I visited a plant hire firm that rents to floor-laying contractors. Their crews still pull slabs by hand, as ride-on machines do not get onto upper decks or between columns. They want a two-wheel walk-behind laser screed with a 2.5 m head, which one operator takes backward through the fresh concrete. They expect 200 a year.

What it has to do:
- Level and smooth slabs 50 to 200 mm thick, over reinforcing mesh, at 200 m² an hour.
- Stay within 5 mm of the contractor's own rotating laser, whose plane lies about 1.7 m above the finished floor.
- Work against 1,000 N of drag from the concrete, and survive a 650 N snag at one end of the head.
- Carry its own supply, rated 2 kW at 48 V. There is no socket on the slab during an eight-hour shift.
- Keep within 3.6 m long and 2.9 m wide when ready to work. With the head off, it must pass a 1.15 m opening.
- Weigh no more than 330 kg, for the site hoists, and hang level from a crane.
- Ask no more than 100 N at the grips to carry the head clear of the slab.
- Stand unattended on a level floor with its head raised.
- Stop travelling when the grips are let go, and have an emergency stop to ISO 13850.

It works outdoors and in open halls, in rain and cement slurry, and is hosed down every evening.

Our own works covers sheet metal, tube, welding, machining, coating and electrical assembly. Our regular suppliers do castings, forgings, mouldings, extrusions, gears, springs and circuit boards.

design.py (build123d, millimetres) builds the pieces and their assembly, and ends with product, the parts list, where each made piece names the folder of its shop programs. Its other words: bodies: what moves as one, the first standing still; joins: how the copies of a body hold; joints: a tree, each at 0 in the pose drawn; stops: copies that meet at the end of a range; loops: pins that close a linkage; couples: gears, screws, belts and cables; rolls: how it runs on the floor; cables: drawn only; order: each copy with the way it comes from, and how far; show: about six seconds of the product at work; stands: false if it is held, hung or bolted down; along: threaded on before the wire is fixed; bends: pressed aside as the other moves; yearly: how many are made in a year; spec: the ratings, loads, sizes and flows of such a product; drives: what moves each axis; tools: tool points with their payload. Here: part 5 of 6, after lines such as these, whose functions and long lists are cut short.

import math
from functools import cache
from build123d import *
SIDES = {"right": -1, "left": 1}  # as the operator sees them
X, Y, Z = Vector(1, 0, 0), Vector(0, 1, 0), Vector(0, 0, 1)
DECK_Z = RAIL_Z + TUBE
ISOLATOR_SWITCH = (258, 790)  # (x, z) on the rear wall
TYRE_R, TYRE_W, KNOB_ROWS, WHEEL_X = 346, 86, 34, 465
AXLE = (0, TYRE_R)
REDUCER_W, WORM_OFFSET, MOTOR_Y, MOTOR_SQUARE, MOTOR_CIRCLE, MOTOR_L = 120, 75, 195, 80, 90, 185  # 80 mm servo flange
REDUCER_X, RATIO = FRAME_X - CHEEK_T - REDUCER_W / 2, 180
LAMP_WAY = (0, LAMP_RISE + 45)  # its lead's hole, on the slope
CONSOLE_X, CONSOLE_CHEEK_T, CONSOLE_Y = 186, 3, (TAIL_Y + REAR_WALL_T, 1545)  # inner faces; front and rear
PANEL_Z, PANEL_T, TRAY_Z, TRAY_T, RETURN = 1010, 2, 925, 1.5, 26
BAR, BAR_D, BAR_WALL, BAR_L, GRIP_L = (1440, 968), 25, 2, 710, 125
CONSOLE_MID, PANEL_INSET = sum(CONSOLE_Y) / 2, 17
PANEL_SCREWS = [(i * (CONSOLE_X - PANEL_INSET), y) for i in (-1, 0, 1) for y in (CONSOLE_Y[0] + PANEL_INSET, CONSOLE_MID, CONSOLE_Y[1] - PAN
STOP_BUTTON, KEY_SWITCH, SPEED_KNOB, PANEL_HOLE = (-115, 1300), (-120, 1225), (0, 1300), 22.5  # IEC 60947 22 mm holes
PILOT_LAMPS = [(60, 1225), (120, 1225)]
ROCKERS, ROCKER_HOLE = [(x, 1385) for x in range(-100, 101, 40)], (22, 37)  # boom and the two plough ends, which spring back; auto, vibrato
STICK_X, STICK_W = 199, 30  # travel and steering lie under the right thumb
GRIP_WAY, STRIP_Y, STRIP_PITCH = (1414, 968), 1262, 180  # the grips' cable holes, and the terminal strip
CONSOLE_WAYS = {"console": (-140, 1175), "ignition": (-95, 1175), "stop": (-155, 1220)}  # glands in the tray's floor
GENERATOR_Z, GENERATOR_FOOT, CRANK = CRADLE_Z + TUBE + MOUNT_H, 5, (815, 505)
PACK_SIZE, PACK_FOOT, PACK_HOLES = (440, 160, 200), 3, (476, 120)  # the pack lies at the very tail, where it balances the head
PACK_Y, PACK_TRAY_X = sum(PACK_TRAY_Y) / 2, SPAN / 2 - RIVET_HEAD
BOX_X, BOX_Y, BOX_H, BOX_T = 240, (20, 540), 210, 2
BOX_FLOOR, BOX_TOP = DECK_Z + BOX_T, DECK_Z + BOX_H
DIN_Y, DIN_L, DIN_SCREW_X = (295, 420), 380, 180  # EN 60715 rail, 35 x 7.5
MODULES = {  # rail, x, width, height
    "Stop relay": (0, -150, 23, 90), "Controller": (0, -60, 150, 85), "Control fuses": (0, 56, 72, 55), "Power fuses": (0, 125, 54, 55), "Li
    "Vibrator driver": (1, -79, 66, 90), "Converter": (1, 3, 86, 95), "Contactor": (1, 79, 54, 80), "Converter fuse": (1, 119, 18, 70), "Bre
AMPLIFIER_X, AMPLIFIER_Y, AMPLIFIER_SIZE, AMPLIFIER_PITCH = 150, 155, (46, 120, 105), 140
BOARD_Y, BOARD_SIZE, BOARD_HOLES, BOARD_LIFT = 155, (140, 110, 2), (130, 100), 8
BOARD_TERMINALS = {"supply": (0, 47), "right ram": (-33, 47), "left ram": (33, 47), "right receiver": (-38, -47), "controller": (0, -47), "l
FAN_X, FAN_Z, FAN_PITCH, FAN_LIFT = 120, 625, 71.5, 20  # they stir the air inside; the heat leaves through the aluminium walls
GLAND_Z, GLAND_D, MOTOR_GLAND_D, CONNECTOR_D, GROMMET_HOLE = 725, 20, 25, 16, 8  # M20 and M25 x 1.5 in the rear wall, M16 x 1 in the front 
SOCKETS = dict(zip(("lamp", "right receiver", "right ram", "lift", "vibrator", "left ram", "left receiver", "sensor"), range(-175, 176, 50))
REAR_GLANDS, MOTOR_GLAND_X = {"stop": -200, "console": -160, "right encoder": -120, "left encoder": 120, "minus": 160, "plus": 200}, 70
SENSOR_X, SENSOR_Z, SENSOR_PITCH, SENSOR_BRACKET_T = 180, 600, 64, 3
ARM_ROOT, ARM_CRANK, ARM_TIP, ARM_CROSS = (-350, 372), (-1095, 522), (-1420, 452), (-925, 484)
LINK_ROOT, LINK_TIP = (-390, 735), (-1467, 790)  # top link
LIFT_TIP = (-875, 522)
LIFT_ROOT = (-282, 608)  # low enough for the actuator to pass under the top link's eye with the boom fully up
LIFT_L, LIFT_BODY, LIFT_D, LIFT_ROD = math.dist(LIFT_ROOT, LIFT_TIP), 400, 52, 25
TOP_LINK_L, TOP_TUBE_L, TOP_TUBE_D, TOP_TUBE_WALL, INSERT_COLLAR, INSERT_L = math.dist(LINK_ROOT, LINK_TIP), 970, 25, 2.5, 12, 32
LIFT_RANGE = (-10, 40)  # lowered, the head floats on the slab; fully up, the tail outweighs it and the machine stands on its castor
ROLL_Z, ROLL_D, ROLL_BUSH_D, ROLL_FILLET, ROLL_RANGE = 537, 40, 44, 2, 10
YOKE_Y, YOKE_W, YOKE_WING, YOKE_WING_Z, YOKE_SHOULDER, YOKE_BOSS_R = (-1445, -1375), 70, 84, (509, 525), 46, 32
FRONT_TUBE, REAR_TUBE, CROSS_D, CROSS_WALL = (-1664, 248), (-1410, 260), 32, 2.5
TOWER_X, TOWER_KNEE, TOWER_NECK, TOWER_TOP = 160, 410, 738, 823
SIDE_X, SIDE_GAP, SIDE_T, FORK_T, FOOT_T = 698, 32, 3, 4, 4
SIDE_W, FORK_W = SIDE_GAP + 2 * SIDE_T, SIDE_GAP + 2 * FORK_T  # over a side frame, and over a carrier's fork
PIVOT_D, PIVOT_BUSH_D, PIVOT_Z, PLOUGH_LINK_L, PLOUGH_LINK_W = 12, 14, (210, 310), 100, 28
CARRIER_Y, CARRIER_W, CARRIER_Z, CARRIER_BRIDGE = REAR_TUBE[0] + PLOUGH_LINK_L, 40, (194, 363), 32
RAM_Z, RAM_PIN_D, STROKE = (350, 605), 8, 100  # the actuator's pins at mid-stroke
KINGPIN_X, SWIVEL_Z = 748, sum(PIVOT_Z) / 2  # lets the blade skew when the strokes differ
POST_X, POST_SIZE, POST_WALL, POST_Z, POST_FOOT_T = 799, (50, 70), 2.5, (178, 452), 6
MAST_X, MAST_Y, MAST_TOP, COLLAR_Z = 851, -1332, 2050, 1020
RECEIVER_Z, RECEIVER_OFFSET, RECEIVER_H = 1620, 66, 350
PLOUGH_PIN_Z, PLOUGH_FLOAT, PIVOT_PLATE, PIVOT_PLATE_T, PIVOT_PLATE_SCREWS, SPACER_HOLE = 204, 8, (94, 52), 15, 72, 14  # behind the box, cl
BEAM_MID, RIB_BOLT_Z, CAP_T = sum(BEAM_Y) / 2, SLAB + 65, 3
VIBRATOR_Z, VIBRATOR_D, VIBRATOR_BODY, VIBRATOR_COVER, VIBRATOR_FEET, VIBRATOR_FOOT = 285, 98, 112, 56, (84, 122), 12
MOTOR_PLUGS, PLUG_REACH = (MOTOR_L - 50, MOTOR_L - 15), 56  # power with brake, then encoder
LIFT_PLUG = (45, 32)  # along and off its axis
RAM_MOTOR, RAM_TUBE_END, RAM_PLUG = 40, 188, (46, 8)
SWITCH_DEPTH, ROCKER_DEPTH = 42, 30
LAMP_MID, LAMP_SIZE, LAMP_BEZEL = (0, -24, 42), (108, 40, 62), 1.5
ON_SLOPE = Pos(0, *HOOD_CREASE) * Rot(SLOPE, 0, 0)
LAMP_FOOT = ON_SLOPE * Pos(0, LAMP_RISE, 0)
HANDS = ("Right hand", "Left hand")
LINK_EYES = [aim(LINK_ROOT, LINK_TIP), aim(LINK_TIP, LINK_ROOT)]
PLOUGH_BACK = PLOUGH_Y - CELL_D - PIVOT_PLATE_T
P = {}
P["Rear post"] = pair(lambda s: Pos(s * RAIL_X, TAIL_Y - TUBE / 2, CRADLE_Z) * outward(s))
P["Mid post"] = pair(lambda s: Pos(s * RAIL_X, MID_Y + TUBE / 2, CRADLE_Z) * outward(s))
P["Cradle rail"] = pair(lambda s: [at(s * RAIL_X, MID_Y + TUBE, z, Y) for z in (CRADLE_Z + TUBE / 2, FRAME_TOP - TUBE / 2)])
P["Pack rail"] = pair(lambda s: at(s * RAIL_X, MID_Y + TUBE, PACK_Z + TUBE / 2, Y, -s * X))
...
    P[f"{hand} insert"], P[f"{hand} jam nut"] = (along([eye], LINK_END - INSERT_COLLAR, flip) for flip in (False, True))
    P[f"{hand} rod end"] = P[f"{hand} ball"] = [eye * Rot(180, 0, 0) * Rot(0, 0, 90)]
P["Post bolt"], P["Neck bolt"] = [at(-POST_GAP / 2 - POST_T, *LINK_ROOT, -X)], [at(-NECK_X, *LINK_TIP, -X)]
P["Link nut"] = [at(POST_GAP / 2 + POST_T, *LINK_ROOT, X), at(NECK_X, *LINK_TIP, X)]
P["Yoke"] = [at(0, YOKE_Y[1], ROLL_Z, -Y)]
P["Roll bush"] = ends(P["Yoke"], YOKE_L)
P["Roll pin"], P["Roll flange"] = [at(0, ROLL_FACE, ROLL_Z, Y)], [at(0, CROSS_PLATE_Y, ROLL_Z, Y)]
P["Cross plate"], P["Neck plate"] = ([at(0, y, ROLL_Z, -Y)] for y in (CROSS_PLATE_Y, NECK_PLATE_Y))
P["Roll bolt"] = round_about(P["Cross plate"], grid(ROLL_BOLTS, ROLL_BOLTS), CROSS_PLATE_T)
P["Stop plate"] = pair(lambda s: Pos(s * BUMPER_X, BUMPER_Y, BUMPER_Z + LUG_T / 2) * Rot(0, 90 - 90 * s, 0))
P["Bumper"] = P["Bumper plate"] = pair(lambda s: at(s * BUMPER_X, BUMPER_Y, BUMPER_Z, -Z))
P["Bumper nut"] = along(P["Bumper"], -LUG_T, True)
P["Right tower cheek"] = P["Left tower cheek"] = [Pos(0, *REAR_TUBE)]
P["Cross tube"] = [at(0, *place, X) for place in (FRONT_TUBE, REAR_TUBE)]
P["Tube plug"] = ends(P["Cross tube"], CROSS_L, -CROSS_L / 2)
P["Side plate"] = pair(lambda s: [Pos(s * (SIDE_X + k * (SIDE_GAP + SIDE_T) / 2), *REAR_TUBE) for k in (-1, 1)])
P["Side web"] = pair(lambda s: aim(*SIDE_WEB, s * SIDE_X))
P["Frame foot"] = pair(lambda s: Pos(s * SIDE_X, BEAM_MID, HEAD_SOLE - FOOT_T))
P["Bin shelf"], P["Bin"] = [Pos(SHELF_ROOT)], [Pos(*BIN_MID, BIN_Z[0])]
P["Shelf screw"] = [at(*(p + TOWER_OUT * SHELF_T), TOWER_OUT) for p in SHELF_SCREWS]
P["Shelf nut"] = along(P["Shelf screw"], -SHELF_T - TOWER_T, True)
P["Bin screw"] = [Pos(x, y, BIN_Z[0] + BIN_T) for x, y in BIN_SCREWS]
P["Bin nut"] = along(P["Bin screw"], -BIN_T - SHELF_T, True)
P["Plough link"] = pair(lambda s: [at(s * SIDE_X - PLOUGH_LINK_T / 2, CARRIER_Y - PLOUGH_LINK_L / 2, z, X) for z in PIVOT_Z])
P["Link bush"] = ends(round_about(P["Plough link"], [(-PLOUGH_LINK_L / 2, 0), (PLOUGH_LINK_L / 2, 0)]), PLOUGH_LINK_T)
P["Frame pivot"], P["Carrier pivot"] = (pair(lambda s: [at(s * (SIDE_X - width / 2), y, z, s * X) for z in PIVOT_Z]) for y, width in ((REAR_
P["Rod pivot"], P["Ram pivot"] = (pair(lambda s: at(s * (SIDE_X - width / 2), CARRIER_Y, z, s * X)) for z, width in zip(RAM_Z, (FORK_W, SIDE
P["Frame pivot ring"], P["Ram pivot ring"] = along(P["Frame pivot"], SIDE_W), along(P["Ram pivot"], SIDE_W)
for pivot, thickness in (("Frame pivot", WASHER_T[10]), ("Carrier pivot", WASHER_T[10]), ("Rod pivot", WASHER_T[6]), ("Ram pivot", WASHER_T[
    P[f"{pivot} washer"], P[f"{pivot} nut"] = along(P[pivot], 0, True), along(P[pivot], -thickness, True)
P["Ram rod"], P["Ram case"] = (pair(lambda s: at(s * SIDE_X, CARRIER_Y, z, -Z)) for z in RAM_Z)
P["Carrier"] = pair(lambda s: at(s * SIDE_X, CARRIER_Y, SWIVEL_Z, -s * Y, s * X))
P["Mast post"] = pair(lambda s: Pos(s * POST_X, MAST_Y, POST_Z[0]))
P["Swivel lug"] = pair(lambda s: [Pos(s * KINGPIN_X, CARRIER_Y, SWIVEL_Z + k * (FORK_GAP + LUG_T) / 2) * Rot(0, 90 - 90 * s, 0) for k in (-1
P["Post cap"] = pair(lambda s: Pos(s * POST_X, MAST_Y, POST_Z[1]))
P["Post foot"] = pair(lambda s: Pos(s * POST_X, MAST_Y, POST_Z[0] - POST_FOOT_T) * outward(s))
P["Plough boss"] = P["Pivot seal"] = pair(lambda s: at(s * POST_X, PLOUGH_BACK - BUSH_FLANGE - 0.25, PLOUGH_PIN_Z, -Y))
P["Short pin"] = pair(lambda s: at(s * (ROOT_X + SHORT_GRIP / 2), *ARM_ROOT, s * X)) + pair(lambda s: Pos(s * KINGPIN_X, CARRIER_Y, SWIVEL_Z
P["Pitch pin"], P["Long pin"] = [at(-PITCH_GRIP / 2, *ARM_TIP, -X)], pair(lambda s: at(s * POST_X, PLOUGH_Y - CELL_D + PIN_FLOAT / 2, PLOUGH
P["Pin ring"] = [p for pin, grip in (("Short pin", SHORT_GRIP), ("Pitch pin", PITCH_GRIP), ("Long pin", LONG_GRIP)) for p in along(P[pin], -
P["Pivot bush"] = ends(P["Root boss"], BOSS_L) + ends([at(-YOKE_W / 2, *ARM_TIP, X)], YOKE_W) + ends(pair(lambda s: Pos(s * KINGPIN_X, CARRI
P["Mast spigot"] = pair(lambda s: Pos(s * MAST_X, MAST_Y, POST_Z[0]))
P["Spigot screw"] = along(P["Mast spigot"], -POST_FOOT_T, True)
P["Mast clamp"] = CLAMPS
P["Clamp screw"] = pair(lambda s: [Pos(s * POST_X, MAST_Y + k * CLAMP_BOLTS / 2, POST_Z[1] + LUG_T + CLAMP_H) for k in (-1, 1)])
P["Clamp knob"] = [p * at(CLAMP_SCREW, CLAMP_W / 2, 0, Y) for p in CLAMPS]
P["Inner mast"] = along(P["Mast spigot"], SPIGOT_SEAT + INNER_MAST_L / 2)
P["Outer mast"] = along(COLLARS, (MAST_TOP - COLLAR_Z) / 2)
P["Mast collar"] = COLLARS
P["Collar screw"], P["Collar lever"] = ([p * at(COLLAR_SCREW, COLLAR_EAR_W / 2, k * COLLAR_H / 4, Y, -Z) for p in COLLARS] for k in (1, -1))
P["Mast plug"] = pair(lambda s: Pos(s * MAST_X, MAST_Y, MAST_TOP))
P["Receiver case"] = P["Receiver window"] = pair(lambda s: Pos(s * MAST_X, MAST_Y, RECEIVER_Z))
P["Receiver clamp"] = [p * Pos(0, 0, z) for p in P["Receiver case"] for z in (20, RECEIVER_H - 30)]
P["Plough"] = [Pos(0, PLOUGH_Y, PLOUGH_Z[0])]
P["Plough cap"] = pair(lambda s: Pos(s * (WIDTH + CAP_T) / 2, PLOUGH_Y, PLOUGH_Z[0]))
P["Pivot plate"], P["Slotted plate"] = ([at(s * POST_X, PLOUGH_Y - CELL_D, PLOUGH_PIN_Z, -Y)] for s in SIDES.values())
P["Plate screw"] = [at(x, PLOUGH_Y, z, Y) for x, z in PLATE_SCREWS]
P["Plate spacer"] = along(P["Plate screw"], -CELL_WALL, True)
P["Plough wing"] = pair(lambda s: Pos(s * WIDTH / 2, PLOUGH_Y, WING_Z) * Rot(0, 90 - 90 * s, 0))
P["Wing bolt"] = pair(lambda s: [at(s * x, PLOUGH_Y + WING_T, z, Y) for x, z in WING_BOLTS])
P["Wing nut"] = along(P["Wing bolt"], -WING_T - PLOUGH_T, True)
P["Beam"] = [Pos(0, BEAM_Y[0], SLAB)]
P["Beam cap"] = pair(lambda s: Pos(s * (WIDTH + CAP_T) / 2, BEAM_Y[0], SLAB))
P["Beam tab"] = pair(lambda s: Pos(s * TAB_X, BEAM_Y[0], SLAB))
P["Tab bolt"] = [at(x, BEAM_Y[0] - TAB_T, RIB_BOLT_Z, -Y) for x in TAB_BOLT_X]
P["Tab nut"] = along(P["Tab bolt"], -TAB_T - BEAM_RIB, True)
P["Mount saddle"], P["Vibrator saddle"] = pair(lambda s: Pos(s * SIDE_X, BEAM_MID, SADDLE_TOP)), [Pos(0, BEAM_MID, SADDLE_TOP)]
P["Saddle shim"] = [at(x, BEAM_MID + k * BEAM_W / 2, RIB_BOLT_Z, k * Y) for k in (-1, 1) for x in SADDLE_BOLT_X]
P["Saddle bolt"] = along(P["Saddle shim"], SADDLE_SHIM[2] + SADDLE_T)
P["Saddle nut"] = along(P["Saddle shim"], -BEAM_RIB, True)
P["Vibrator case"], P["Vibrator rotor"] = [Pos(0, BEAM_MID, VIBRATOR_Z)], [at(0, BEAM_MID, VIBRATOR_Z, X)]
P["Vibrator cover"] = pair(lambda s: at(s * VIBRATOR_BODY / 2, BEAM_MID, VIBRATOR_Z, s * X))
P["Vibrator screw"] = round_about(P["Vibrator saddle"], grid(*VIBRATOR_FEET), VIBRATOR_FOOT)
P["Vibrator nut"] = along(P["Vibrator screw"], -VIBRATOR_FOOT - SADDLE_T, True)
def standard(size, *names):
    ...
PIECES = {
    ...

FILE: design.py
    **standard("ISO4762 M6x25", "Collar screw"),
    **standard("ISO4762 M4x35", "Fan screw"),
    **standard("ISO4762 M3x6", "Board screw"),
    **standard("ISO4762 M5x16", "Isolator screw", "Sensor screw", "Hub screw"),
    **standard("ISO7380 M5x10", "Panel screw", "Strip screw", "Ring screw", "Cover screw", "Rail screw", "Amplifier screw", "Bracket screw"),
    **standard("ISO7380 M6x20", "Hood screw", "Bin screw"),
    **standard("ISO7380 M6x12", "Handle screw"),
    **standard("ISO7380 M6x10", "Lamp screw"),
    **standard("ISO7380 M8x45", "Plate screw"),
    **standard("ISO7380 M8x20", "Wing bolt"),
    **standard("ISO7040 M10", "Castor nut", "Frame pivot nut", "Carrier pivot nut"),
    **standard("ISO7040 M16", "Link nut"),
    **standard("ISO7040 M8", "Mount lower nut", "Mount upper nut", "Deck nut", "Wing nut", "Saddle nut", "Vibrator nut"),
    **standard("ISO7040 M6", "Bin nut", "Shelf nut", "Bumper nut", "Tab nut", "Rod pivot nut", "Ram pivot nut"),
    **standard("ISO7040 M5", "Isolator nut", "Sensor nut"),
    **standard("ISO7089 M10", "Frame pivot washer", "Carrier pivot washer"),
    **standard("ISO7089 M6", "Rod pivot washer", "Ram pivot washer"),
    **standard("ISO4035 M16", "Right hand jam nut"),
    **standard("CLINCH M5", "Console clinch nut", "Hood clinch nut", "Box clinch nut"),
    **standard("CLINCH M6", "Tray clinch nut"),
    **standard("STANDOFF M3x8", "Stand-off"),
    **standard("STANDOFF M4x20", "Fan stand-off"),
    **standard("STANDOFF M5x4", "Rim stand-off", "Panel stand-off"),
}

PLACE = {f"{name}-{k}": place for name, places in P.items() for k, place in enumerate(places, 1)}


def copies(*names):
    """All copies of these pieces; a name with a number stands for itself."""
    return [copy for name in names for copy in ([name] if name in PLACE else [f"{name}-{k + 1}" for k in range(len(P[name]))])]


def some(name, first, last):
    return copies(name)[first - 1:last]


def on(s, *names):
    """Those copies that lie on that side."""
    return [copy for copy in copies(*names) if PLACE[copy].position.X * s > 0]


def one(s, name):
    return on(s, name)[0]


def pivots(*names):
    """Shoulder screws with their washers and nuts."""
    return [name + part for name in names for part in ("", " washer", " nut")]


def joined(how, firsts, seconds):
    """Each of the first copies to each of the second."""
    return [[a, b, how] for a in firsts for b in seconds]


def per_side(how, first, *seconds):
    return [join for s in SIDES.values() for join in joined(how, on(s, first), on(s, *seconds))]


def shared(how, many, hosts):
    """The copies in equal runs, one run to each host."""
    return [[copy, hosts[k * len(hosts) // len(many)], how] for k, copy in enumerate(many)]


# Bodies and joints

ROOT_BUSHES, YOKE_BUSHES, SWIVEL_BUSHES, PLOUGH_BUSHES = (some("Pivot bush", *run) for run in ((1, 4), (5, 6), (7, 10), (11, 14)))
BEAM_MOUNTS = [copy for name in ("Mount lower plate", "Mount rubber", "Mount upper plate") for copy in some(name, 5, 8)]
BODIES = {
    "chassis": copies("Main rail"),
    "arm": copies("Arm side", "Arm deck", "Arm cross tube", "Root boss", "Tip boss", "Lift lug", "Lug pin", "Small ring-2", "Pitch pin", "Pin ring-5") + ROOT_BUSHES,
    "lift case": copies("Lift case"),
    "lift rod": copies("Lift rod"),
    "yoke": copies("Yoke", "Roll bush") + YOKE_BUSHES,
    "top link": copies("Top link tube", *[f"{hand} {name}" for hand in HANDS for name in ("insert", "jam nut", "rod end")]),
    "head": copies("Right tower cheek", "Left tower cheek", "Cross plate", "Neck plate", "Stop plate", "Cross tube", "Tube plug", "Side plate", "Side web", "Frame foot", "Roll pin", "Roll flange", "Roll bolt", "End washer-3", "End bolt-3", "Bumper", "Bumper plate", "Bumper nut", "Left hand ball", "Neck spacer",
                   "Neck bolt", "Link nut-2", "Bin shelf", "Bin", "Shelf screw", "Shelf nut", "Bin screw", "Bin nut", *pivots("Frame pivot", "Ram pivot"), "Frame pivot ring", "Ram pivot ring", "Beam", "Beam cap", "Beam tab", "Tab bolt", "Tab nut", "Mount saddle",
                   "Vibrator saddle", "Saddle shim", "Saddle bolt", "Saddle nut", "Vibrator case", "Vibrator cover", "Vibrator screw", "Vibrator nut") + BEAM_MOUNTS + some("Mount lower nut", 5, 8) + some("Mount upper nut", 5, 8),
    "vibrator rotor": copies("Vibrator rotor"),
    "plough": copies("Plough", "Plough cap", "Pivot plate", "Slotted plate", "Plate spacer", "Plate screw", "Plough wing", "Wing bolt", "Wing nut", "Long pin-1", "Pin ring-6"),
}


def hinge(name, parent, body, place, axis=X, **more):
    return {"name": name, "type": "hinge", "on": parent, "moves": body, "at": list(place), "axis": list(axis), **more}


def lift_length(angle):
    """Pin to pin of the lift actuator, with the boom raised by that angle."""
    tip = (Vector(0, *LIFT_TIP) - Vector(0, *ARM_ROOT)).rotate(Axis.X, -angle) + Vector(0, *ARM_ROOT)
    return (tip - Vector(0, *LIFT_ROOT)).length


LIFT_WAY, LINK_WAY = (Vector(0, *b) - Vector(0, *a) for a, b in ((LIFT_ROOT, LIFT_TIP), (LINK_ROOT, LINK_TIP)))
LIFT_LEVER = math.floor(min(lift_length(a) - lift_length(a + 1) for a in range(*LIFT_RANGE)) / math.radians(1)) / 1000  # metres, at its shortest
JOINTS = [
    hinge("boom lift", "chassis", "arm", (0, *ARM_ROOT), -X, range=list(LIFT_RANGE)),
    hinge("lift swing", "chassis", "lift case", (0, *LIFT_ROOT)),
    {"name": "lift stroke", "type": "slide", "on": "lift case", "moves": "lift rod", "at": [0, *LIFT_ROOT], "axis": list(LIFT_WAY.normalized()), "range": [round(lift_length(a) - LIFT_L, 1) for a in LIFT_RANGE[::-1]]},
    hinge("head pitch", "arm", "yoke", (0, *ARM_TIP)),
    hinge("head roll", "yoke", "head", (0, sum(YOKE_Y) / 2, ROLL_Z), Y, range=[-ROLL_RANGE, ROLL_RANGE], holds_by="load"),
    {"name": "top link", "type": "ball", "on": "chassis", "moves": "top link", "at": [0, *LINK_ROOT], "axis": list(LINK_WAY.normalized())},
    hinge("vibrator", "head", "vibrator rotor", (0, BEAM_MID, VIBRATOR_Z)),
]
LOOPS = [
    {"between": ["lift rod", "arm"], "at": [0, *LIFT_TIP], "axis": list(X)},
    {"between": ["top link", "head"], "type": "ball", "at": [0, *LINK_TIP], "axis": list(X)},
    {"between": ["plough", "left post"], "type": "slot", "at": [POST_X, PLOUGH_BACK + PIVOT_PLATE_T / 2, PLOUGH_PIN_Z], "axis": list(Y), "along": list(X)},
]
# The boom has no brake of its own: the actuator's screw is self-locking
# Before the boom passes 25 degrees the controller runs the plough to its lowest, and holds it there, clear of the arm's nose.
DRIVES = [
    {"joint": "boom lift", "by": ["Lift case-1", "Lift rod-1"], "rated": round(6000 * LIFT_LEVER), "peak": round(6000 * LIFT_LEVER), "speed": 2.5, "brake": True},
    {"joint": "vibrator", "by": ["Vibrator case-1", "Vibrator rotor-1"], "rated": 0.45, "peak": 1.2, "speed": 4200 * 6},
]
COUPLES = []
for k, (side, s) in enumerate(SIDES.items()):
    x, links, bushes = s * SIDE_X, on(s, "Plough link"), on(s, "Link bush")
    BODIES.update({
        f"{side} wheel": on(s, "Axle", "Hub", "Bearing inner ring", "Shaft spacer", "Drive key", "Hub key", "Reducer output", "Wheel disc", "Rim", "Tyre", "Tyre valve", "Valve nut", "Valve cap", "Wheel bolt", "End washer", "End bolt"),
        f"{side} rotor": on(s, "Wheel rotor", "Reducer input", "Hub screw"),
        f"{side} lower link": links[:1] + bushes[:4],
        f"{side} upper link": links[1:] + bushes[4:],
        f"{side} carrier": on(s, "Carrier", *pivots("Carrier pivot", "Rod pivot"), *SWIVEL_BUSHES),
        f"{side} ram case": on(s, "Ram case"),
        f"{side} ram rod": on(s, "Ram rod"),
        f"{side} post": on(s, "Mast post", "Swivel lug", "Post cap", "Post foot", "Plough boss", "Pivot seal", *PLOUGH_BUSHES, f"Short pin-{k + 3}", f"Pin ring-{k + 3}", "Mast spigot", "Spigot screw", "Mast clamp", "Clamp screw", "Clamp knob", "Inner mast",
                           "Outer mast", "Mast collar", "Collar screw", "Collar lever", "Mast plug", "Receiver case", "Receiver window", "Receiver clamp", "Long pin-2", "Pin ring-7"),
    })
    JOINTS += [
        hinge(f"{side} wheel", "chassis", f"{side} wheel", (s * WHEEL_X, *AXLE)),
        hinge(f"{side} rotor", "chassis", f"{side} rotor", (s * REDUCER_X, MOTOR_Y, TYRE_R + WORM_OFFSET), Y),
        hinge(f"{side} ram swing", "head", f"{side} ram case", (x, CARRIER_Y, RAM_Z[1])),
        {"name": f"{side} plough height", "type": "slide", "on": f"{side} ram case", "moves": f"{side} ram rod", "at": [x, CARRIER_Y, RAM_Z[1] - RAM_TUBE_END], "axis": list(Z), "range": [-STROKE / 2, STROKE / 2]},
        hinge(f"{side} lower link", "head", f"{side} lower link", (x, REAR_TUBE[0], PIVOT_Z[0])),
        hinge(f"{side} upper link", "head", f"{side} upper link", (x, REAR_TUBE[0], PIVOT_Z[1])),
        hinge(f"{side} carrier", f"{side} upper link", f"{side} carrier", (x, CARRIER_Y, PIVOT_Z[1])),
        hinge(f"{side} swivel", f"{side} carrier", f"{side} post", (s * KINGPIN_X, CARRIER_Y, SWIVEL_Z), Z),
    ]
    LOOPS += [{"between": [f"{side} {body}", f"{side} carrier"], "at": [x, CARRIER_Y, z], "axis": list(X)} for body, z in (("lower link", PIVOT_Z[0]), ("ram rod", RAM_Z[0]))]
    COUPLES += [{"follows": f"{side} rotor", "drive": f"{side} wheel", "ratio": RATIO, "between": [one(s, "Reducer input"), one(s, "Reducer output")], "unit": True}]
    # The amplifiers' current limit sets the wheels' peak; the tyres slip at about 300 N m.
    DRIVES += [
        {"joint": f"{side} wheel", "by": on(s, "Wheel motor", "Wheel rotor"), "rated": 300, "peak": 450, "speed": 3000 * 6 / RATIO, "brake": True},
        {"joint": f"{side} plough height", "by": on(s, "Ram case", "Ram rod"), "rated": 1200, "peak": 1280, "speed": 30, "brake": True},
    ]
JOINTS += [hinge("plough tilt", "right post", "plough", (-POST_X, MAST_Y, PLOUGH_PIN_Z), Y)]

# MIG fillets; TIG on the hood's corners and the control box. The caps of beam and plough are tacked by TIG and sealed, which spares the extrusions' temper
WELDS = [
    *per_side("weld", "Cradle rail", "Rear post", "Mid post"), *per_side("weld", "Pack rail", "Rear post", "Mid post"), *per_side("weld", "Main rail", "Mid post", "Drive cheek"), *per_side("weld", "Drive cheek", "Mid post"),
    *joined("weld", some("Cross member", 1, 4) + ["Rear wall-1"], copies("Rear post")), *joined("weld", some("Cross member", 3, 4), ["Rear wall-1"]), *joined("weld", some("Cross member", 5, 6), copies("Mid post")),
    *joined("weld", some("Bearer", 1, 2), copies("Cradle rail")[::2]), *joined("weld", some("Bearer", 3, 4) + ["Front beam-1"], copies("Main rail")),
    *joined("weld", copies("Cheek tie", "Root beam", "Skirt"), copies("Drive cheek")), *joined("weld", copies("Front beam", "Root beam", "Root lug", "Post plate"), ["Skirt-1"]), *joined("weld", copies("Post plate"), ["Front beam-1"]),
    *joined("weld", copies("Rear wall", "Console tray", "Handlebar"), copies("Console cheek")), *joined("weld", some("Cross member", 1, 2) + ["Castor socket-1"], copies("Castor gusset")), *joined("weld", copies("Castor plate", "Castor collar"), ["Castor leg-1"]),
    *shared("weld", some("Frame nut", 1, 4), copies("Castor gusset")), *joined("weld", ["Frame nut-5", "Prop sleeve-1"], ["Skirt-1"]),
    *joined("weld", copies("Socket nut"), ["Castor socket-1"]), *shared("weld", copies("Tie foot"), copies("Axle tie")), *per_side("weld", "Console ledge", "Console cheek"),
    *joined("weld", copies("Hood side"), ["Hood top-1"]), *per_side("weld", "Hood rest", "Hood side"), *per_side("weld", "Wheel disc", "Rim"),
    *joined("weld", copies("Box side", "Box rim"), ["Box base-1"]), *joined("weld", copies("Box side"), ["Box rim-1"]),
    *per_side("weld", "Arm side", "Root boss", "Tip boss"), *joined("weld", copies("Arm side"), copies("Arm deck")), *joined("weld", copies("Arm side")[::2] + copies("Lift lug"), ["Arm cross tube-1"]),
    *joined("weld", copies("Right hand insert", "Left hand insert"), ["Top link tube-1"]), ["Roll pin-1", "Roll flange-1", "weld"],
    *joined("weld", copies("Right tower cheek", "Left tower cheek"), copies("Cross plate", "Neck plate", "Cross tube")), *joined("weld", copies("Side plate"), copies("Cross tube")), *per_side("weld", "Side plate", "Frame foot", "Side web"),
    *joined("weld", copies("Stop plate"), ["Cross plate-1"]), *shared("weld", copies("Stop plate"), copies("Right tower cheek", "Left tower cheek")),
    *per_side("weld", "Mast post", "Swivel lug", "Post cap", "Post foot", "Plough boss"), *shared("weld", copies("Beam cap", "Plough cap"), copies("Beam", "Plough")),
]
# Screws without a lock nut go in with thread locker, except knobs, levers and the lid's thumb screws; it also seals those in the control box's walls.
LEDGE_STAND_OFFS = [copy for copy, (x, y) in zip(copies("Panel stand-off"), PANEL_SCREWS) if y == CONSOLE_MID]
TRAY_STAND_OFFS = [copy for copy in copies("Panel stand-off") if copy not in LEDGE_STAND_OFFS]
FITS = [
    *shared("press", ROOT_BUSHES, copies("Root boss")), *shared("press", YOKE_BUSHES + copies("Roll bush"), ["Yoke-1"]), *shared("press", SWIVEL_BUSHES, copies("Carrier")), *shared("press", PLOUGH_BUSHES, copies("Plough boss")),
    *shared("press", copies("Link bush"), copies("Plough link")), *per_side("press", "Axle", "Bearing inner ring"), *per_side("press", "Axle housing", "Axle seal"), *per_side("press", "Plough boss", "Pivot seal"), *per_side("press", "Mast plug", "Outer mast"),
    *shared("press", copies("Console clinch nut") + TRAY_STAND_OFFS, ["Console tray-1"]), *shared("press", LEDGE_STAND_OFFS, copies("Console ledge")), *shared("press", copies("Hood clinch nut"), ["Hood top-1"]), *shared("press", copies("Lid ferrule"), ["Lid-1"]),
    *shared("press", copies("Box clinch nut", "Stand-off", "Fan stand-off"), ["Box base-1"]), *shared("press", copies("Rim stand-off"), ["Box rim-1"]), *shared("press", copies("Tray clinch nut"), ["Pack tray-1"]),
    *shared("glue", copies("Box seal", "Panel seal"), copies("Box cover", "Console panel")), *shared("clamp", copies("Thumb stick", "Tail pipe"), copies("Handlebar", "Generator engine")), *per_side("crimp", "Tray rivet nut", "Pack rail"),
    *[[nut, one(s, host), "crimp"] for s in SIDES.values() for nut, host in zip(on(s, "Rivet nut"), ("Main rail", "Main rail", "Mid post", "Rear post", "Rear post"))],
    *shared("press", copies("Grip", "Safety grip"), ["Handlebar-1"]), *per_side("press", "Tyre", "Rim"), *shared("press", copies("Tube plug"), copies("Cross tube")),
    *shared("snap", copies("Console grommet", "Hood grommet"), copies("Console cheek", "Hood top")),
    *shared("snap", copies("Jog rocker", "Rocker switch"), ["Console panel-1"]), *per_side("snap", "Bore circlip", "Axle housing"),
    *shared("snap", copies("Pin ring", "Small ring"), copies("Short pin", "Pitch pin", "Long pin", "Post pin", "Lug pin")), *per_side("clamp", "Reducer input", "Wheel rotor"),
    *[[f"{name}-1", f"Rail-{rail + 1}", "clamp"] for name, (rail, *size) in MODULES.items()],
    *per_side("clamp", "Inner mast", "Mast clamp", "Mast collar"), *per_side("clamp", "Outer mast", "Mast collar", "Receiver clamp"),
]


# Cables


def rounded(body, corners, radius):
    """Points and directions along straight runs whose corners are bent to that radius."""
    corners = [Vector(corner) for corner in corners]
    ways = [(b - a).normalized() for a, b in zip(corners, corners[1:])]
    stops = [(corners[0], ways[0])]
    for corner, before, after in zip(corners[1:], ways, ways[1:]):
        setback = radius * math.tan(math.radians(before.get_angle(after)) / 2)
        stops += [(corner - before * setback, before), (corner + after * setback, after)]
    return [stop(body, point, way) for point, way in [*stops, (corners[-1], ways[-1])]]


def stop(body, point, way):
    return [body, [round(v, 1) for v in point], [round(v, 3) for v in way.normalized()]]


def cable(d, *runs, finish="black rubber"):
    """Each run is a body and the corners that are tied to it; between two runs the cable hangs free."""
    return {"d": d, "finish": finish, "through": [point for body, *corners in runs for point in rounded(body, corners, BEND * d)]}


def terminal(name, side, offset=0):
    """A screw terminal on the front (-1) or rear (+1) shoulder of a rail module."""
    rail, x, width, height = MODULES[name]
    return x + offset, DIN_Y[rail] + 33 * side, BOX_FLOOR + height - 20


def amplifier(s, socket):
    """A socket on an amplifier's top."""
    return s * AMPLIFIER_X, AMPLIFIER_Y + 24 * ("supply", "bus", "torque off", "encoder", "motor").index(socket) - 48, BOX_FLOOR + AMPLIFIER_SIZE[2]


def board_terminal(name, offset=0):
    x, y = BOARD_TERMINALS[name]
    return x + offset, BOARD_Y + y, DECK_Z + BOARD_LIFT + BOARD_SIZE[2] + 5


def wire(d, start, end, height, finish="blue plastic"):
    """Rises from one terminal to that height, and drops to the other."""
    return cable(d, ("chassis", start, (*start[:2], height), (*end[:2], height), end), finish=finish)


def out_of_box(start, x, side, reach, height=GLAND_Z, by=()):
    """From a terminal up to that height, by those corners, through the front (-1) or rear (+1) gland at x, and on for that reach."""
    wall = BOX_Y[side > 0]
    return start, *[(*corner, height) for corner in (start[:2], *by)], (x, wall - 35 * side, GLAND_Z), (x, wall + reach * side, GLAND_Z)


def bow(tie, angle):
    """The last corner of a run, from which its lead sets off forward and upward into a bow of slack."""
    return Vector(tie), Vector(tie) - Y.rotate(Axis.X, -angle) * BOW_START


def head_lead(d, start, gland, lane, *rest):
    """Under the post's eyes, along the top link and over the tower, in one of three lanes, with a bow over each rod end."""
    root, tip = [(LINK_EYES[0] * Pos(8 * lane, TOP_TUBE_D / 2 + d / 2 + 1 - 2 * abs(lane), run)).position for run in (130, TOP_LINK_L - 200)]
    tower = [(9 * lane, LINK_TIP[0] - 36, z) for z in (LINK_TIP[1], TOWER_KNEE + 90)]
    return ("chassis", *out_of_box(start, gland, -1, 50), *bow((9 * lane, -150, GLAND_Z), ROOT_BOW)), ("top link", root, *bow(tip, TIP_BOW)), ("head", *tower, *rest)

def ram_lead(side, s):
    tube, plates = (REAR_TUBE[0] + 17, REAR_TUBE[1] + 13), s * (SIDE_X - SIDE_W / 2 - 22)
    runs = head_lead(7, board_terminal(f"{side} ram"), SOCKETS[f"{side} ram"], s, (s * 100, -1480, 370), (s * 125, -1362, 305), (s * 200, -1362, 290), (s * 270, *tube), (plates - s * 40, *tube), (plates, -1385, 330), (plates, -1385, 610))
    plug = (s * SIDE_X, CARRIER_Y + RAM_PLUG[0], RAM_Z[1] - RAM_PLUG[1])
    return cable(7, *runs, (f"{side} ram case", (s * (SIDE_X - 12), CARRIER_Y, RAM_Z[1] + 46), (*plug[:2], RAM_Z[1] + 46), plug))


def receiver_lead(side, s):
    """A coiled lead that sags from the hood's slot to the receiver's plug."""
    lead = cable(4, ("chassis", *out_of_box(board_terminal(f"{side} receiver"), SOCKETS[f"{side} receiver"], -1, 50, 700), (s * 47, -300, 772), (s * 47, -385, 772)))
    start, sag, plug = Vector(s * 90, -475, 750), Vector(s * 300, -675, 735), Vector(s * MAST_X, MAST_Y + RECEIVER_OFFSET, RECEIVER_Z - 36)
    with BuildLine():
        spine = Bezier(start, sag, plug - Z * 60)
    flat, steps = Z.cross(plug - start).normalized(), 4 * round(spine.length / COIL_PITCH)
    for k in range(steps):
        way = spine % (k / steps)
        out = flat.rotate(Axis((0, 0, 0), way), 90 * k)
        lead["through"] += [stop(f"{side} post", spine @ (k / steps) + out * COIL_R, way.cross(out) * math.tau * COIL_R + way * COIL_PITCH)]
    lead["through"] += rounded(f"{side} post", [plug - Z * 15, plug], 0)
    return lead


def supply_cores(pole, s, colour):
    """One pole's three cores, from generator, pack and breaker to the isolator."""
    x, (low, mid, high) = ISOLATOR_SWITCH[0] + 7 * s, (ISOLATOR_SWITCH[1] + 14 * k for k in (-1, 0, 1))
    y, z, pack = CRANK[0] - 8 * s, CRANK[1] + 98, PACK_Y - 20 * s
    runs = [[(185, y, z), (x, y, z), (x, y, low), (x, ISOLATOR_Y, low)], [(PACK_SIZE[0] / 2, pack, mid), (x, pack, mid), (x, ISOLATOR_Y, mid)],
            [*out_of_box(terminal("Breaker", 1, 9 * s), REAR_GLANDS[pole], 1, 50), (x, 700, high), (x, ISOLATOR_Y, high)]]
    return [cable(CORE, ("chassis", *run), finish=colour) for run in runs]


def console_lead(d, name, start, x, z, *rest):
    """From the control box under the pack tray and the rear wall, and up through its gland in the console."""
    way = CONSOLE_WAYS[name]
    return cable(d, ("chassis", *out_of_box(start, REAR_GLANDS[name], 1, 50), (x, 700, 690), (x, 1070, 690), (x, 1070, z), (*way, z), (*way, 985), *rest))


def console_wire(device, depth, strip):
    """From the back of a panel device along the tray to the terminal strip."""
    return cable(4, ("chassis", (*device, PANEL_Z - depth), (*device, STRIP_Z), (*strip, STRIP_Z)), finish="blue plastic")


BEND, COIL_R, COIL_PITCH = 3.6, 7, 17  # bends in diameters
ROOT_BOW, TIP_BOW, BOW_START, LIFT_LOOP = 50, 40, 20, 30  # slack for the boom's whole range: two angles, their straight, and the drop into the lift lead's loop
STRIP_Z, STRIP_TOP, STRIP_REAR, STRIP_FRONT, STRIP_END = TRAY_Z + 12, TRAY_Z + TRAY_T + 18, STRIP_Y + 15, STRIP_Y - 15, STRIP_PITCH / 2 - 10
MOTOR_Z, ISOLATOR_Y, FAN_Y = TYRE_R + WORM_OFFSET, CONSOLE_Y[0] - 44, BOX_Y[1] - FAN_LIFT - 12
CORE, PAIR = 6.5, {4: 9, 2.5: 7.5, 1.5: 6}  # across one 10 mm2 core, and across two-core leads by their mm2
IGNITION = Vector(-215, *CRANK) + Y.rotate(Axis.X, 25) * 165
LIFT_OUTLET = [(P["Lift case"][0] * Pos(0, LIFT_PLUG[1] + rise, LIFT_PLUG[0] - back)).position for rise, back in ((30, 34), (30, 0), (0, 0))]
LAMP_INLET = [(ON_SLOPE * Pos(*LAMP_WAY, z)).position for z in (-50, 22)]
LAMP_BACK = LAMP_FOOT.position + Vector(LAMP_MID) + Vector(0, LAMP_SIZE[1] / 2, 22)
RED, DARK = "red plastic", "black plastic"

# Rails; none passes 60 V, so no metal needs an earth
#   48 V: the 16-cell, 50 Ah pack (51.2 V, 150 A peak), which also takes the braking current. The generator's regulator charges it at 55 V and 36 A at most (0.7 C),
#     and its rectifier blocks the way back. 10 mm2 cores run from both to the isolator, and on to the 63 A breaker.
#   48 V, switched: 10 mm2 from the breaker over the contactor's first pole to the power fuses, which feed the two amplifiers (30 A each, 4 mm2) and the vibrator driver (10 A, 1.5 mm2).
#   24 V, 20 A: the converter, fed before the contactor through its own 16 A fuse (2.5 mm2), and the control fuses: controller with lamp, sensor and console (5 A),
#     stop relay (2 A), both fans (1 A), and the laser board's logic with both receivers (2 A), which so stay alive while the masts are set.
#   24 V, switched: the contactor's other two poles, behind 10 A each, feed the lift driver (8 A) and the laser board's bridges and brakes (7 A).
# Loads
#   Wheel motors and their brakes: servo amplifiers, 4 x 2.5 + 2 x 0.75 mm2. Encoders: the same amplifiers, 6 x 0.25 mm2 screened.
#   Lift actuator: lift driver, 2 x 1.5 mm2; its potentiometer: controller, 3 x 0.25 mm2 in the same lead. Vibrator: its driver, 4 x 1 mm2.
#   Plough actuators: the laser board's bridges, brake outputs (behind 0.5 A each) and position inputs, 2 x 0.75 + 5 x 0.25 mm2. Receivers: laser board, behind 0.5 A each, coiled 5 x 0.25 mm2.
#   Tilt sensor and work lamp: controller. Thumb stick, key, knob, rockers and pilot lamps: controller, through the console's 30-core.
#   Safety grip: through the 30-core to the controller and the amplifiers' enable. Let go, the wheels stop and brake; gripped again with the stick centred, they run.
#   Stop button: two opening contacts on a 4-core of their own to the stop relay, which drops the contactor and the amplifiers' safe torque off; all brakes close. The key resets it.
#   Engine: the stop button's closing contact and the key's off contact earth its ignition, 2 x 0.75 mm2.
#   All leads to head, boom and hood unplug at the control box's front wall.
CABLES = [
    *supply_cores("plus", 1, RED), *supply_cores("minus", -1, DARK),
    wire(CORE, terminal("Breaker", -1, 9), terminal("Contactor", -1, 18), 668, RED), wire(CORE, terminal("Breaker", -1, -9), terminal("Power fuses", 1, 18), 650, DARK),
    wire(CORE, terminal("Contactor", 1, 18), terminal("Power fuses", 1, -18), 690, RED), wire(CORE, terminal("Contactor", -1, 9), terminal("Converter fuse", 1), 670, RED),
    wire(4, terminal("Converter fuse", -1), terminal("Converter", 1, 27), 662, RED), wire(4, terminal("Power fuses", 1, 9), terminal("Converter", 1, 18), 705, DARK),
    wire(PAIR[2.5], terminal("Converter", -1, 27), terminal("Control fuses", 1, -27), 668, RED), wire(PAIR[1.5], terminal("Power fuses", 1), terminal("Vibrator driver", 1, 18), 680, RED),
    wire(4, terminal("Control fuses", -1, -9), terminal("Stop relay", 1, 5), 670, RED), wire(4, terminal("Control fuses", -1, -27), terminal("Controller", -1, 50), 655, RED),
    wire(4, terminal("Control fuses", -1), board_terminal("supply", -5), 640, RED), wire(PAIR[2.5], terminal("Control fuses", 1, -9), terminal("Contactor", 1, -18), 700, RED),
    wire(PAIR[2.5], terminal("Control fuses", 1, 9), terminal("Contactor", 1, -9), 700, RED),
    wire(PAIR[1.5], terminal("Contactor", -1, -18), terminal("Lift driver", 1, 14), 690, RED), wire(PAIR[1.5], terminal("Contactor", -1, -9), board_terminal("supply", 3), 705, RED),
    wire(4, terminal("Stop relay", 1), terminal("Contactor", 1), 670), wire(4, terminal("Stop relay", -1, 7), terminal("Controller", -1, -45), 660),
    wire(4, terminal("Controller", 1, -45), terminal("Lift driver", -1, 14), 660), wire(4, terminal("Controller", 1), terminal("Vibrator driver", -1, 18), 660), wire(4, terminal("Controller", -1, 25), board_terminal("controller"), 660),
    *[wire(PAIR[4], terminal("Power fuses", -1, 9 * s), amplifier(s, "supply"), 702, RED) for s in SIDES.values()],
    *[wire(4, terminal("Controller", -1, 10 * s), amplifier(s, "bus"), 686) for s in SIDES.values()],
    *[wire(4, terminal("Stop relay", -1, 3 * s - 3), amplifier(s, "torque off"), 755) for s in SIDES.values()],
    *[cable(4, ("chassis", terminal("Control fuses", 1, 27), (*terminal("Control fuses", 1, 27)[:2], 712), (s * FAN_X, FAN_Y, 700), (s * FAN_X, FAN_Y, FAN_Z + 40))) for s in SIDES.values()],
    *[cable(d, ("chassis", *out_of_box(amplifier(s, socket), s * x, 1, reach, height), (s * x, BOX_Y[1] + reach, MOTOR_Z + 75), (s * x, MOTOR_Y + plug, MOTOR_Z), (s * (REDUCER_X - PLUG_REACH), MOTOR_Y + plug, MOTOR_Z)), finish=colour)
      for s in SIDES.values() for d, socket, x, reach, height, plug, colour in ((13, "motor", MOTOR_GLAND_X, 80, GLAND_Z, MOTOR_PLUGS[0], "orange plastic"), (6, "encoder", REAR_GLANDS["left encoder"], 60, 742, MOTOR_PLUGS[1], "green plastic"))],
    console_lead(11, "console", terminal("Controller", 1, -65), -268, 595, (-40, STRIP_Y, 985), (-40, STRIP_Y, STRIP_TOP)),
    console_lead(7, "stop", terminal("Stop relay", 1, -7), -282, 620, (CONSOLE_WAYS["stop"][0], STOP_BUTTON[1], 985), (STOP_BUTTON[0] - 10, STOP_BUTTON[1], 985)),
    cable(6, ("chassis", (-70, STRIP_Y, STRIP_TOP), (-70, STRIP_Y, 970), (*CONSOLE_WAYS["ignition"], 970), (*CONSOLE_WAYS["ignition"], IGNITION.Z), (IGNITION.X, 1075, IGNITION.Z), IGNITION)),
    console_wire(STOP_BUTTON, SWITCH_DEPTH, (-STRIP_END, STRIP_Y + 8)), console_wire(KEY_SWITCH, SWITCH_DEPTH, (-STRIP_END, STRIP_Y - 8)), console_wire(SPEED_KNOB, SWITCH_DEPTH, (0, STRIP_REAR)),
    *[console_wire(lamp, SWITCH_DEPTH, (0.6 * lamp[0], STRIP_FRONT)) for lamp in PILOT_LAMPS], *[console_wire(rocker, ROCKER_DEPTH, (rocker[0] / 2, STRIP_REAR)) for rocker in ROCKERS],
    *[cable(4, ("chassis", (s * x, *GRIP_WAY), (s * (CONSOLE_X - 20), *GRIP_WAY), (s * (CONSOLE_X - 20), STRIP_Y, STRIP_Z), (s * STRIP_END, STRIP_Y, STRIP_Z))) for s, x in zip(SIDES.values(), (STICK_X, BAR_L / 2 + 4 - GRIP_L))],
    cable(5, ("chassis", *out_of_box(terminal("Controller", -1, 68), SOCKETS["sensor"], -1, 44, 650), (SOCKETS["sensor"], BOX_Y[0] - 44, SENSOR_Z + 26))),
    cable(5, ("chassis", *out_of_box(terminal("Controller", -1, -30), SOCKETS["lamp"], -1, 45), (SOCKETS["lamp"], BOX_Y[0] - 45, 800), *LAMP_INLET, LAMP_BACK)),
    cable(7.5, ("chassis", *out_of_box(terminal("Lift driver", -1, -14), SOCKETS["lift"], -1, 80, 745, [(SOCKETS["lift"], 240)]), (SOCKETS["lift"], BOX_Y[0] - 80, GLAND_Z - LIFT_LOOP)), ("lift case", *LIFT_OUTLET)),
    cable(7, *head_lead(7, terminal("Vibrator driver", -1), SOCKETS["vibrator"], 0, (0, BEAM_MID + 12, TOWER_KNEE), (0, BEAM_MID + 12, VIBRATOR_Z + VIBRATOR_D / 2 + 10))),
    *[lead(side, s) for side, s in SIDES.items() for lead in (ram_lead, receiver_lead)],
]


# Order of assembly


def put(names, way=Z, travel=400):
    """One step for each copy."""
    return [{"put": [name], "from": list(way), "travel": travel} for name in names]


def together(names, way=Z, travel=400):
    """The parts of one bought unit, or a group, in one step."""
    return [{"put": list(names), "from": list(way), "travel": travel}]


def drive_in(names, travel=40, sense=1):
    """Screws, nuts, pins and bushes, each along its own axis."""
    ways = {}
    for name in names:
        ways.setdefault(tuple(round(v * sense, 4) + 0 for v in Plane(PLACE[name]).z_dir), []).append(name)
    return [{"put": run, "from": list(way), "travel": travel} for way, run in ways.items()]


def aside(name, *steps):
    return [{"group": name, "steps": [step for run in steps for step in run]}]


def mounts(first, last):
    return [step for k in range(first, last + 1) for step in together([f"Mount lower plate-{k}", f"Mount rubber-{k}", f"Mount upper plate-{k}"], Z, 60)]


def both(steps):
    """The steps that a function of the side gives, for both sides."""
    return [step for s in SIDES.values() for step in steps(s)]


def wheel_drive(s):
    out, k = s * X, (s + 3) // 2
    return [
        *aside(f"axle {k}", put(on(s, "Axle")), together(on(s, "Bearing inner ring", "Bearing outer ring"), -out, 220), put(on(s, "Shaft spacer", "Axle housing"), -out, 220),
               put(on(s, "Bore circlip", "Axle seal"), out, 100), put(on(s, "Drive key", "Hub key"), Z, 20)),
        *aside(f"drive {k}", together(on(s, "Reducer case", "Reducer output", "Reducer input")), together(on(s, "Wheel motor", "Wheel rotor"), Y, 60), drive_in(on(s, "Motor screw"), 200), drive_in(on(s, "Hub screw"), 60)),
        {"put": [f"@drive {k}"], "path": [list(-out * 60), [0, 0, 42], [0, 216, 0], [0, 0, -400]]},
        *together([f"@axle {k}"], out, 140), *drive_in(on(s, "Housing screw")),
        *put(on(s, "Hub"), out, 80), *drive_in(on(s, "End washer"), 20), *drive_in(on(s, "End bolt")),
    ]


def axle_tie(k):
    return aside(f"axle tie {k}", put([f"Axle tie-{k}"]), drive_in(some("Tie foot", 2 * k - 1, 2 * k), 20))


def wheel(s):
    k = (s + 3) // 2
    tyred = aside(f"wheel {k}", put(on(s, "Rim")), put(on(s, "Wheel disc"), s * X, 60), drive_in(on(s, "Tyre valve"), 45, -1), put(on(s, "Tyre"), s * X, 100), drive_in(on(s, "Valve nut")), drive_in(on(s, "Valve cap"), 15))
    return [*tyred, *together([f"@wheel {k}"], s * X, 100), *drive_in(on(s, "Wheel bolt"))]


def fitted(name, base, steps, way=Z, travel=400):
    """A piece gets its small parts aside, and then goes in with them."""
    return [*aside(name, put([base]), steps), *together([f"@{name}"], way, travel)]


def din_row(rail):
    return fitted(f"rail {rail + 1}", f"Rail-{rail + 1}", put(copies(*[name for name, place in MODULES.items() if place[0] == rail])[::-1], -X, 450), Z, 260)


def plough_lift(s):
    k, bushes = (s + 3) // 2, on(s, "Link bush")
    links = [step for n, link in enumerate(on(s, "Plough link")) for step in aside(link.lower(), put([link]), drive_in(bushes[4 * n:4 * n + 4], 20)) + together([f"@{link.lower()}"], Y, 80)]
    return [
        *links, *drive_in(on(s, "Frame pivot ring")), *drive_in(on(s, "Frame pivot"), 70), *drive_in(on(s, "Frame pivot washer")), *drive_in(on(s, "Frame pivot nut")),
        *aside(f"carrier {k}", put(on(s, "Carrier")), drive_in(on(s, *SWIVEL_BUSHES), 30)), *together([f"@carrier {k}"], Y, 80), *drive_in(on(s, "Carrier pivot"), 70), *drive_in(on(s, "Carrier pivot washer")), *drive_in(on(s, "Carrier pivot nut")),
        *together(on(s, "Ram case", "Ram rod"), Y, 100), *drive_in(on(s, "Ram pivot ring")), *drive_in(on(s, "Ram pivot", "Rod pivot"), 70), *drive_in(on(s, "Ram pivot washer", "Rod pivot washer")), *drive_in(on(s, "Ram pivot nut", "Rod pivot nut")),
        *aside(f"post {k}", put(on(s, "Mast post")), put(on(s, "Plough boss"), Y, 140), put(on(s, "Swivel lug"), -s * X, 30), put(on(s, "Post cap")), put(on(s, "Post foot"), -Z), drive_in(on(s, *PLOUGH_BUSHES), 30), put(on(s, "Pivot seal"), Y, 20),
               put(on(s, "Mast spigot"), Z, 60), drive_in(on(s, "Spigot screw")), put(on(s, "Mast clamp")), drive_in(on(s, "Clamp screw"))),
        *together([f"@post {k}"], s * X, 100), *drive_in([f"Short pin-{k + 2}"], 100), *drive_in([f"Pin ring-{k + 2}"], 15),
    ]

def mast(s):
    return [
        *put(on(s, "Inner mast"), Z, 320), *drive_in(on(s, "Clamp knob"), 60), *put(on(s, "Mast collar", "Outer mast"), Z, 340), *drive_in(on(s, "Collar screw")), *drive_in(on(s, "Collar lever")),
        *together(on(s, "Receiver case", "Receiver window", "Receiver clamp"), Z, 500), *drive_in(on(s, "Mast plug")),
    ]


BOX_GLANDS, CONSOLE_GLANDS = ([some(name, *run) for name in ("Gland", "Gland nut")] for run in ((1, len(REAR_GLANDS)), (len(REAR_GLANDS) + 1, len(P["Gland"]))))
ORDER = [
    # the chassis weldment
    *put(["Cross member-1"]), *both(lambda s: put(on(s, "Rear post"), s * X) + put(on(s, "Cradle rail", "Pack rail", "Mid post", "Main rail"), -Y)), *put(some("Cross member", 2, 4), Y), *put(some("Cross member", 5, 6), -Y, 100),
    *put(copies("Bearer", "Front beam"), Z, 100), *both(lambda s: put(on(s, "Drive cheek"), s * X)), *put(copies("Cheek tie", "Root beam"), -Z), *put(copies("Skirt", "Post plate", "Root lug", "Prop sleeve"), -Y),
    *put(copies("Castor gusset", "Castor socket", "Socket nut", "Rear wall", "Console cheek"), Y, 500), *drive_in(copies("Frame nut"), 12), *fitted("tray", "Console tray-1", drive_in(copies("Console clinch nut"), 15) + drive_in(TRAY_STAND_OFFS, 15, -1), Y, 500),
    *both(lambda s: fitted(one(s, "Console ledge").lower(), one(s, "Console ledge"), drive_in(on(s, *LEDGE_STAND_OFFS), 15, -1), Z, 120)), *put(copies("Handlebar"), X, 800), *drive_in(copies("Rivet nut", "Tray rivet nut"), 20),
    # generator, pack and control box
    *mounts(1, 4), *drive_in(some("Mount lower nut", 1, 4), 30), {"put": copies("Generator engine", "Generator shroud", "Generator tank"), "path": [[0, 0, 30], [16, 0, 0], [0, 0, 700]]}, *drive_in(some("Mount upper nut", 1, 4), 30),
    *put(["Tail pipe-1"], X, 150), *fitted("pack tray", "Pack tray-1", drive_in(copies("Tray clinch nut"), 15), Z, 300), *drive_in(copies("Tray screw"), 30),
    *put(["Buffer pack-1"], Z, 300), *drive_in(copies("Pack screw"), 20), *drive_in(copies("Isolator switch"), 60), *drive_in(copies("Isolator screw"), 25), *drive_in(copies("Isolator nut"), 15),
    *aside("control box", put(["Box base-1"]), drive_in(copies("Box clinch nut"), 15), drive_in(copies("Stand-off", "Fan stand-off"), 25, -1), both(lambda s: put(on(s, "Box side"), s * X, 30)),
           fitted("box rim", "Box rim-1", drive_in(copies("Rim stand-off"), 15, -1), Z, 30), put(copies("Fan"), Z, 220), drive_in(copies("Fan screw"), 45),
           put(copies("Servo amplifier", "Laser board"), Z, 260), din_row(0), din_row(1), drive_in(copies("Amplifier screw", "Board screw", "Rail screw"), 20),
           drive_in(copies("Panel socket", "Lead plug", "Motor gland") + BOX_GLANDS[0], 20), drive_in(copies("Panel socket nut", "Motor gland nut") + BOX_GLANDS[1], 15),
           fitted("sensor", "Sensor bracket-1", put(["Tilt sensor-1"], Z, 40) + drive_in(copies("Sensor screw"), 25) + drive_in(copies("Sensor nut"), 15), -Y), drive_in(copies("Bracket screw"), 20)),
    *together(["@control box"], Z, 500), *drive_in(copies("Deck bolt"), 30), *drive_in(copies("Deck nut"), 400), *fitted("box cover", "Box cover-1", put(["Box seal-1"], -Z, 30), Z, 300), *drive_in(copies("Cover screw"), 20),
    *both(wheel_drive), *axle_tie(1), *together(["@axle tie 1"], -Z, 150), *axle_tie(2), *[{"put": [name], "path": [[0, 0, 20], [0, -180, 0], [0, 0, -300]]} for name in ("@axle tie 2", *some("Tie shim", 3, 4))],
    *put(some("Tie shim", 1, 2), -Z, 60), *drive_in(copies("Tie screw"), 30),
    # console and castor
    *put(["Console strip-1"], Z, 120), *drive_in(copies("Strip screw"), 20), *drive_in(CONSOLE_GLANDS[0], 20), *[{"put": [nut], "path": [[0, 0, 20], [15, 0, 0], [0, 0, 100]]} for nut in CONSOLE_GLANDS[1]],
    *fitted("panel", "Console panel-1", drive_in(copies("Stop button", "Key switch", "Speed knob", "Pilot lamp", "Jog rocker", "Rocker switch"), 60) + drive_in(copies("Device nut"), 60) + put(["Panel seal-1"], -Z, 60), Z, 120), *drive_in(copies("Panel screw"), 20),
    *drive_in(copies("Console grommet"), 15), *drive_in(["Thumb stick-1"], 180), *drive_in(copies("Grip", "Safety grip"), 140),
    *aside("castor", put(copies("Castor leg", "Castor collar", "Castor plate")), together(copies("Castor fork", "Castor wheel")), drive_in(copies("Castor bolt")), drive_in(copies("Castor nut"), 30)),
    {"put": ["@castor"], "path": [[0, 0, 80], [0, 500, 0]]}, *drive_in(["Castor knob-1"], 40),
    *both(lambda s: put(on(s, "Ballast plate"), s * X, 100)), *drive_in(copies("Ballast bolt"), 50),
    # boom
    *aside("arm", put(["Arm cross tube-1"]), both(lambda s: put(on(s, "Lift lug", "Arm side", "Root boss", "Tip boss"), s * X, 200)), put(["Arm deck-1"]), put(["Arm deck-2"], -Z), drive_in(ROOT_BUSHES, 30)),
    *together(["@arm"], -Y, 200), *drive_in(some("Short pin", 1, 2), 95), *drive_in(some("Pin ring", 1, 2), 15),
    *together(copies("Lift case", "Lift rod"), Z, 300), *put(some("Post spacer", 1, 2), Y, 45), *drive_in(copies("Post pin", "Lug pin"), 100), *drive_in(copies("Small ring"), 15),
    *aside("yoke", put(["Yoke-1"]), drive_in(YOKE_BUSHES + copies("Roll bush"), 30)), *together(["@yoke"], -Y, 150), *drive_in(["Pitch pin-1"], 170), *drive_in(["Pin ring-5"], 15),
    # head
    *aside("roll pin", put(["Roll flange-1"]), put(["Roll pin-1"], Y, 40)),
    *aside("beam", put(["Beam-1"]), both(lambda s: put(on(s, "Beam cap"), s * X, 30)), put(copies("Beam tab"), Z, 120), drive_in(copies("Tab bolt"), 25), drive_in(copies("Tab nut"), 20),
           [step for k in (1, 2) for step in aside(f"saddle {k}", put([f"Mount saddle-{k}"]), mounts(2 * k + 3, 2 * k + 4), drive_in(some("Mount lower nut", 2 * k + 3, 2 * k + 4), 30)) + together([f"@saddle {k}"], Z, 60)],
           aside("vibrator", put(["Vibrator saddle-1"]), together(copies("Vibrator case", "Vibrator rotor", "Vibrator cover")), drive_in(copies("Vibrator screw")), drive_in(copies("Vibrator nut"), 25)), together(["@vibrator"], Z, 60),
           put(copies("Saddle shim")[::2], -X, 40), put(copies("Saddle shim")[1::2], X, 40), drive_in(copies("Saddle bolt"), 30), drive_in(copies("Saddle nut"), 15)),
    *aside("plough", put(["Plough-1"]), both(lambda s: put(on(s, "Plough cap"), s * X, 30)), drive_in(copies("Plate spacer")),
           both(lambda s: fitted(one(s, "Long pin").lower(), *on(s, "Pivot plate", "Slotted plate"), drive_in(on(s, "Long pin"), 120), -Y, 60)), drive_in(copies("Plate screw"), 60),
           put(copies("Plough wing"), Y, 30), drive_in(copies("Wing bolt"), 25), drive_in(copies("Wing nut"), 25)),
    *aside("head", put(["Right tower cheek-1"]), put(copies("Cross plate", "Neck plate", "Left tower cheek"), X, 200), put(copies("Stop plate"), Y, 80), put(copies("Cross tube"), X, 1500), both(lambda s: put(on(s, "Side plate"), s * X, 100)), put(copies("Side web"), -Y, 60), put(copies("Frame foot"), -Z, 30), drive_in(copies("Tube plug"), 25),
           [{"put": ["@roll pin"], "path": [[0, 8, 0], [0, 0, -60], [0, 150, 0]]}], drive_in(copies("Roll bolt"), 30), drive_in(copies("Bumper", "Bumper plate"), 25), drive_in(copies("Bumper nut"), 12),
           together(["@beam"], -Z, 200), drive_in(some("Mount upper nut", 5, 8), 25), both(plough_lift),
           together(["@plough"], Y, 140), drive_in(some("Pin ring", 6, 7), 15)),
    *together(["@head"], -Y, 120), *drive_in(["End washer-3"], 20), *drive_in(["End bolt-3"]),
    *aside("top link", put(["Top link tube-1"]), drive_in(copies("Right hand insert", "Left hand insert"), 40, -1), drive_in(copies("Right hand jam nut", "Left hand jam nut"), 20),
           *[together(copies(f"{hand} rod end", f"{hand} ball"), s * LINK_WAY.normalized(), 50) for hand, s in zip(HANDS, (-1, 1))]),
    *together(["@top link"], Z, 100), *put(some("Post spacer", 3, 4) + copies("Neck spacer"), Z, 60), *drive_in(copies("Post bolt", "Neck bolt"), 110), *drive_in(copies("Link nut"), 30),
    *put(["Bin shelf-1"], X, 100), *drive_in(copies("Shelf screw"), 25), *drive_in(copies("Shelf nut"), 12), *put(["Bin-1"], Z, 320), *drive_in(copies("Bin screw"), 25), *drive_in(copies("Bin nut"), 20), *both(mast),
    # hood and wheels
    *aside("hood", put(["Hood top-1"]), both(lambda s: put(on(s, "Hood side"), s * X, 30) + put(on(s, "Hood rest"), -Z, 80)), drive_in(copies("Hood clinch nut", "Hood grommet"), 15), put(copies("Lid ring", "Hood handle"), Z, 30), drive_in(copies("Ring screw", "Handle screw"), 20),
           fitted("lid", "Lid-1", [step for captive in zip(copies("Lid ferrule"), copies("Lid screw")) for step in together(captive, Z, 20)], Z, 30),
           drive_in(copies("Lamp housing", "Lamp lens")), drive_in(copies("Lamp screw"), 25)),
    *put(["Prop leg-1"]), *drive_in(["Prop knob-1"], 60),
    *together(["@hood"], Z, 600), *drive_in(copies("Hood screw"), 30), *both(wheel),
]
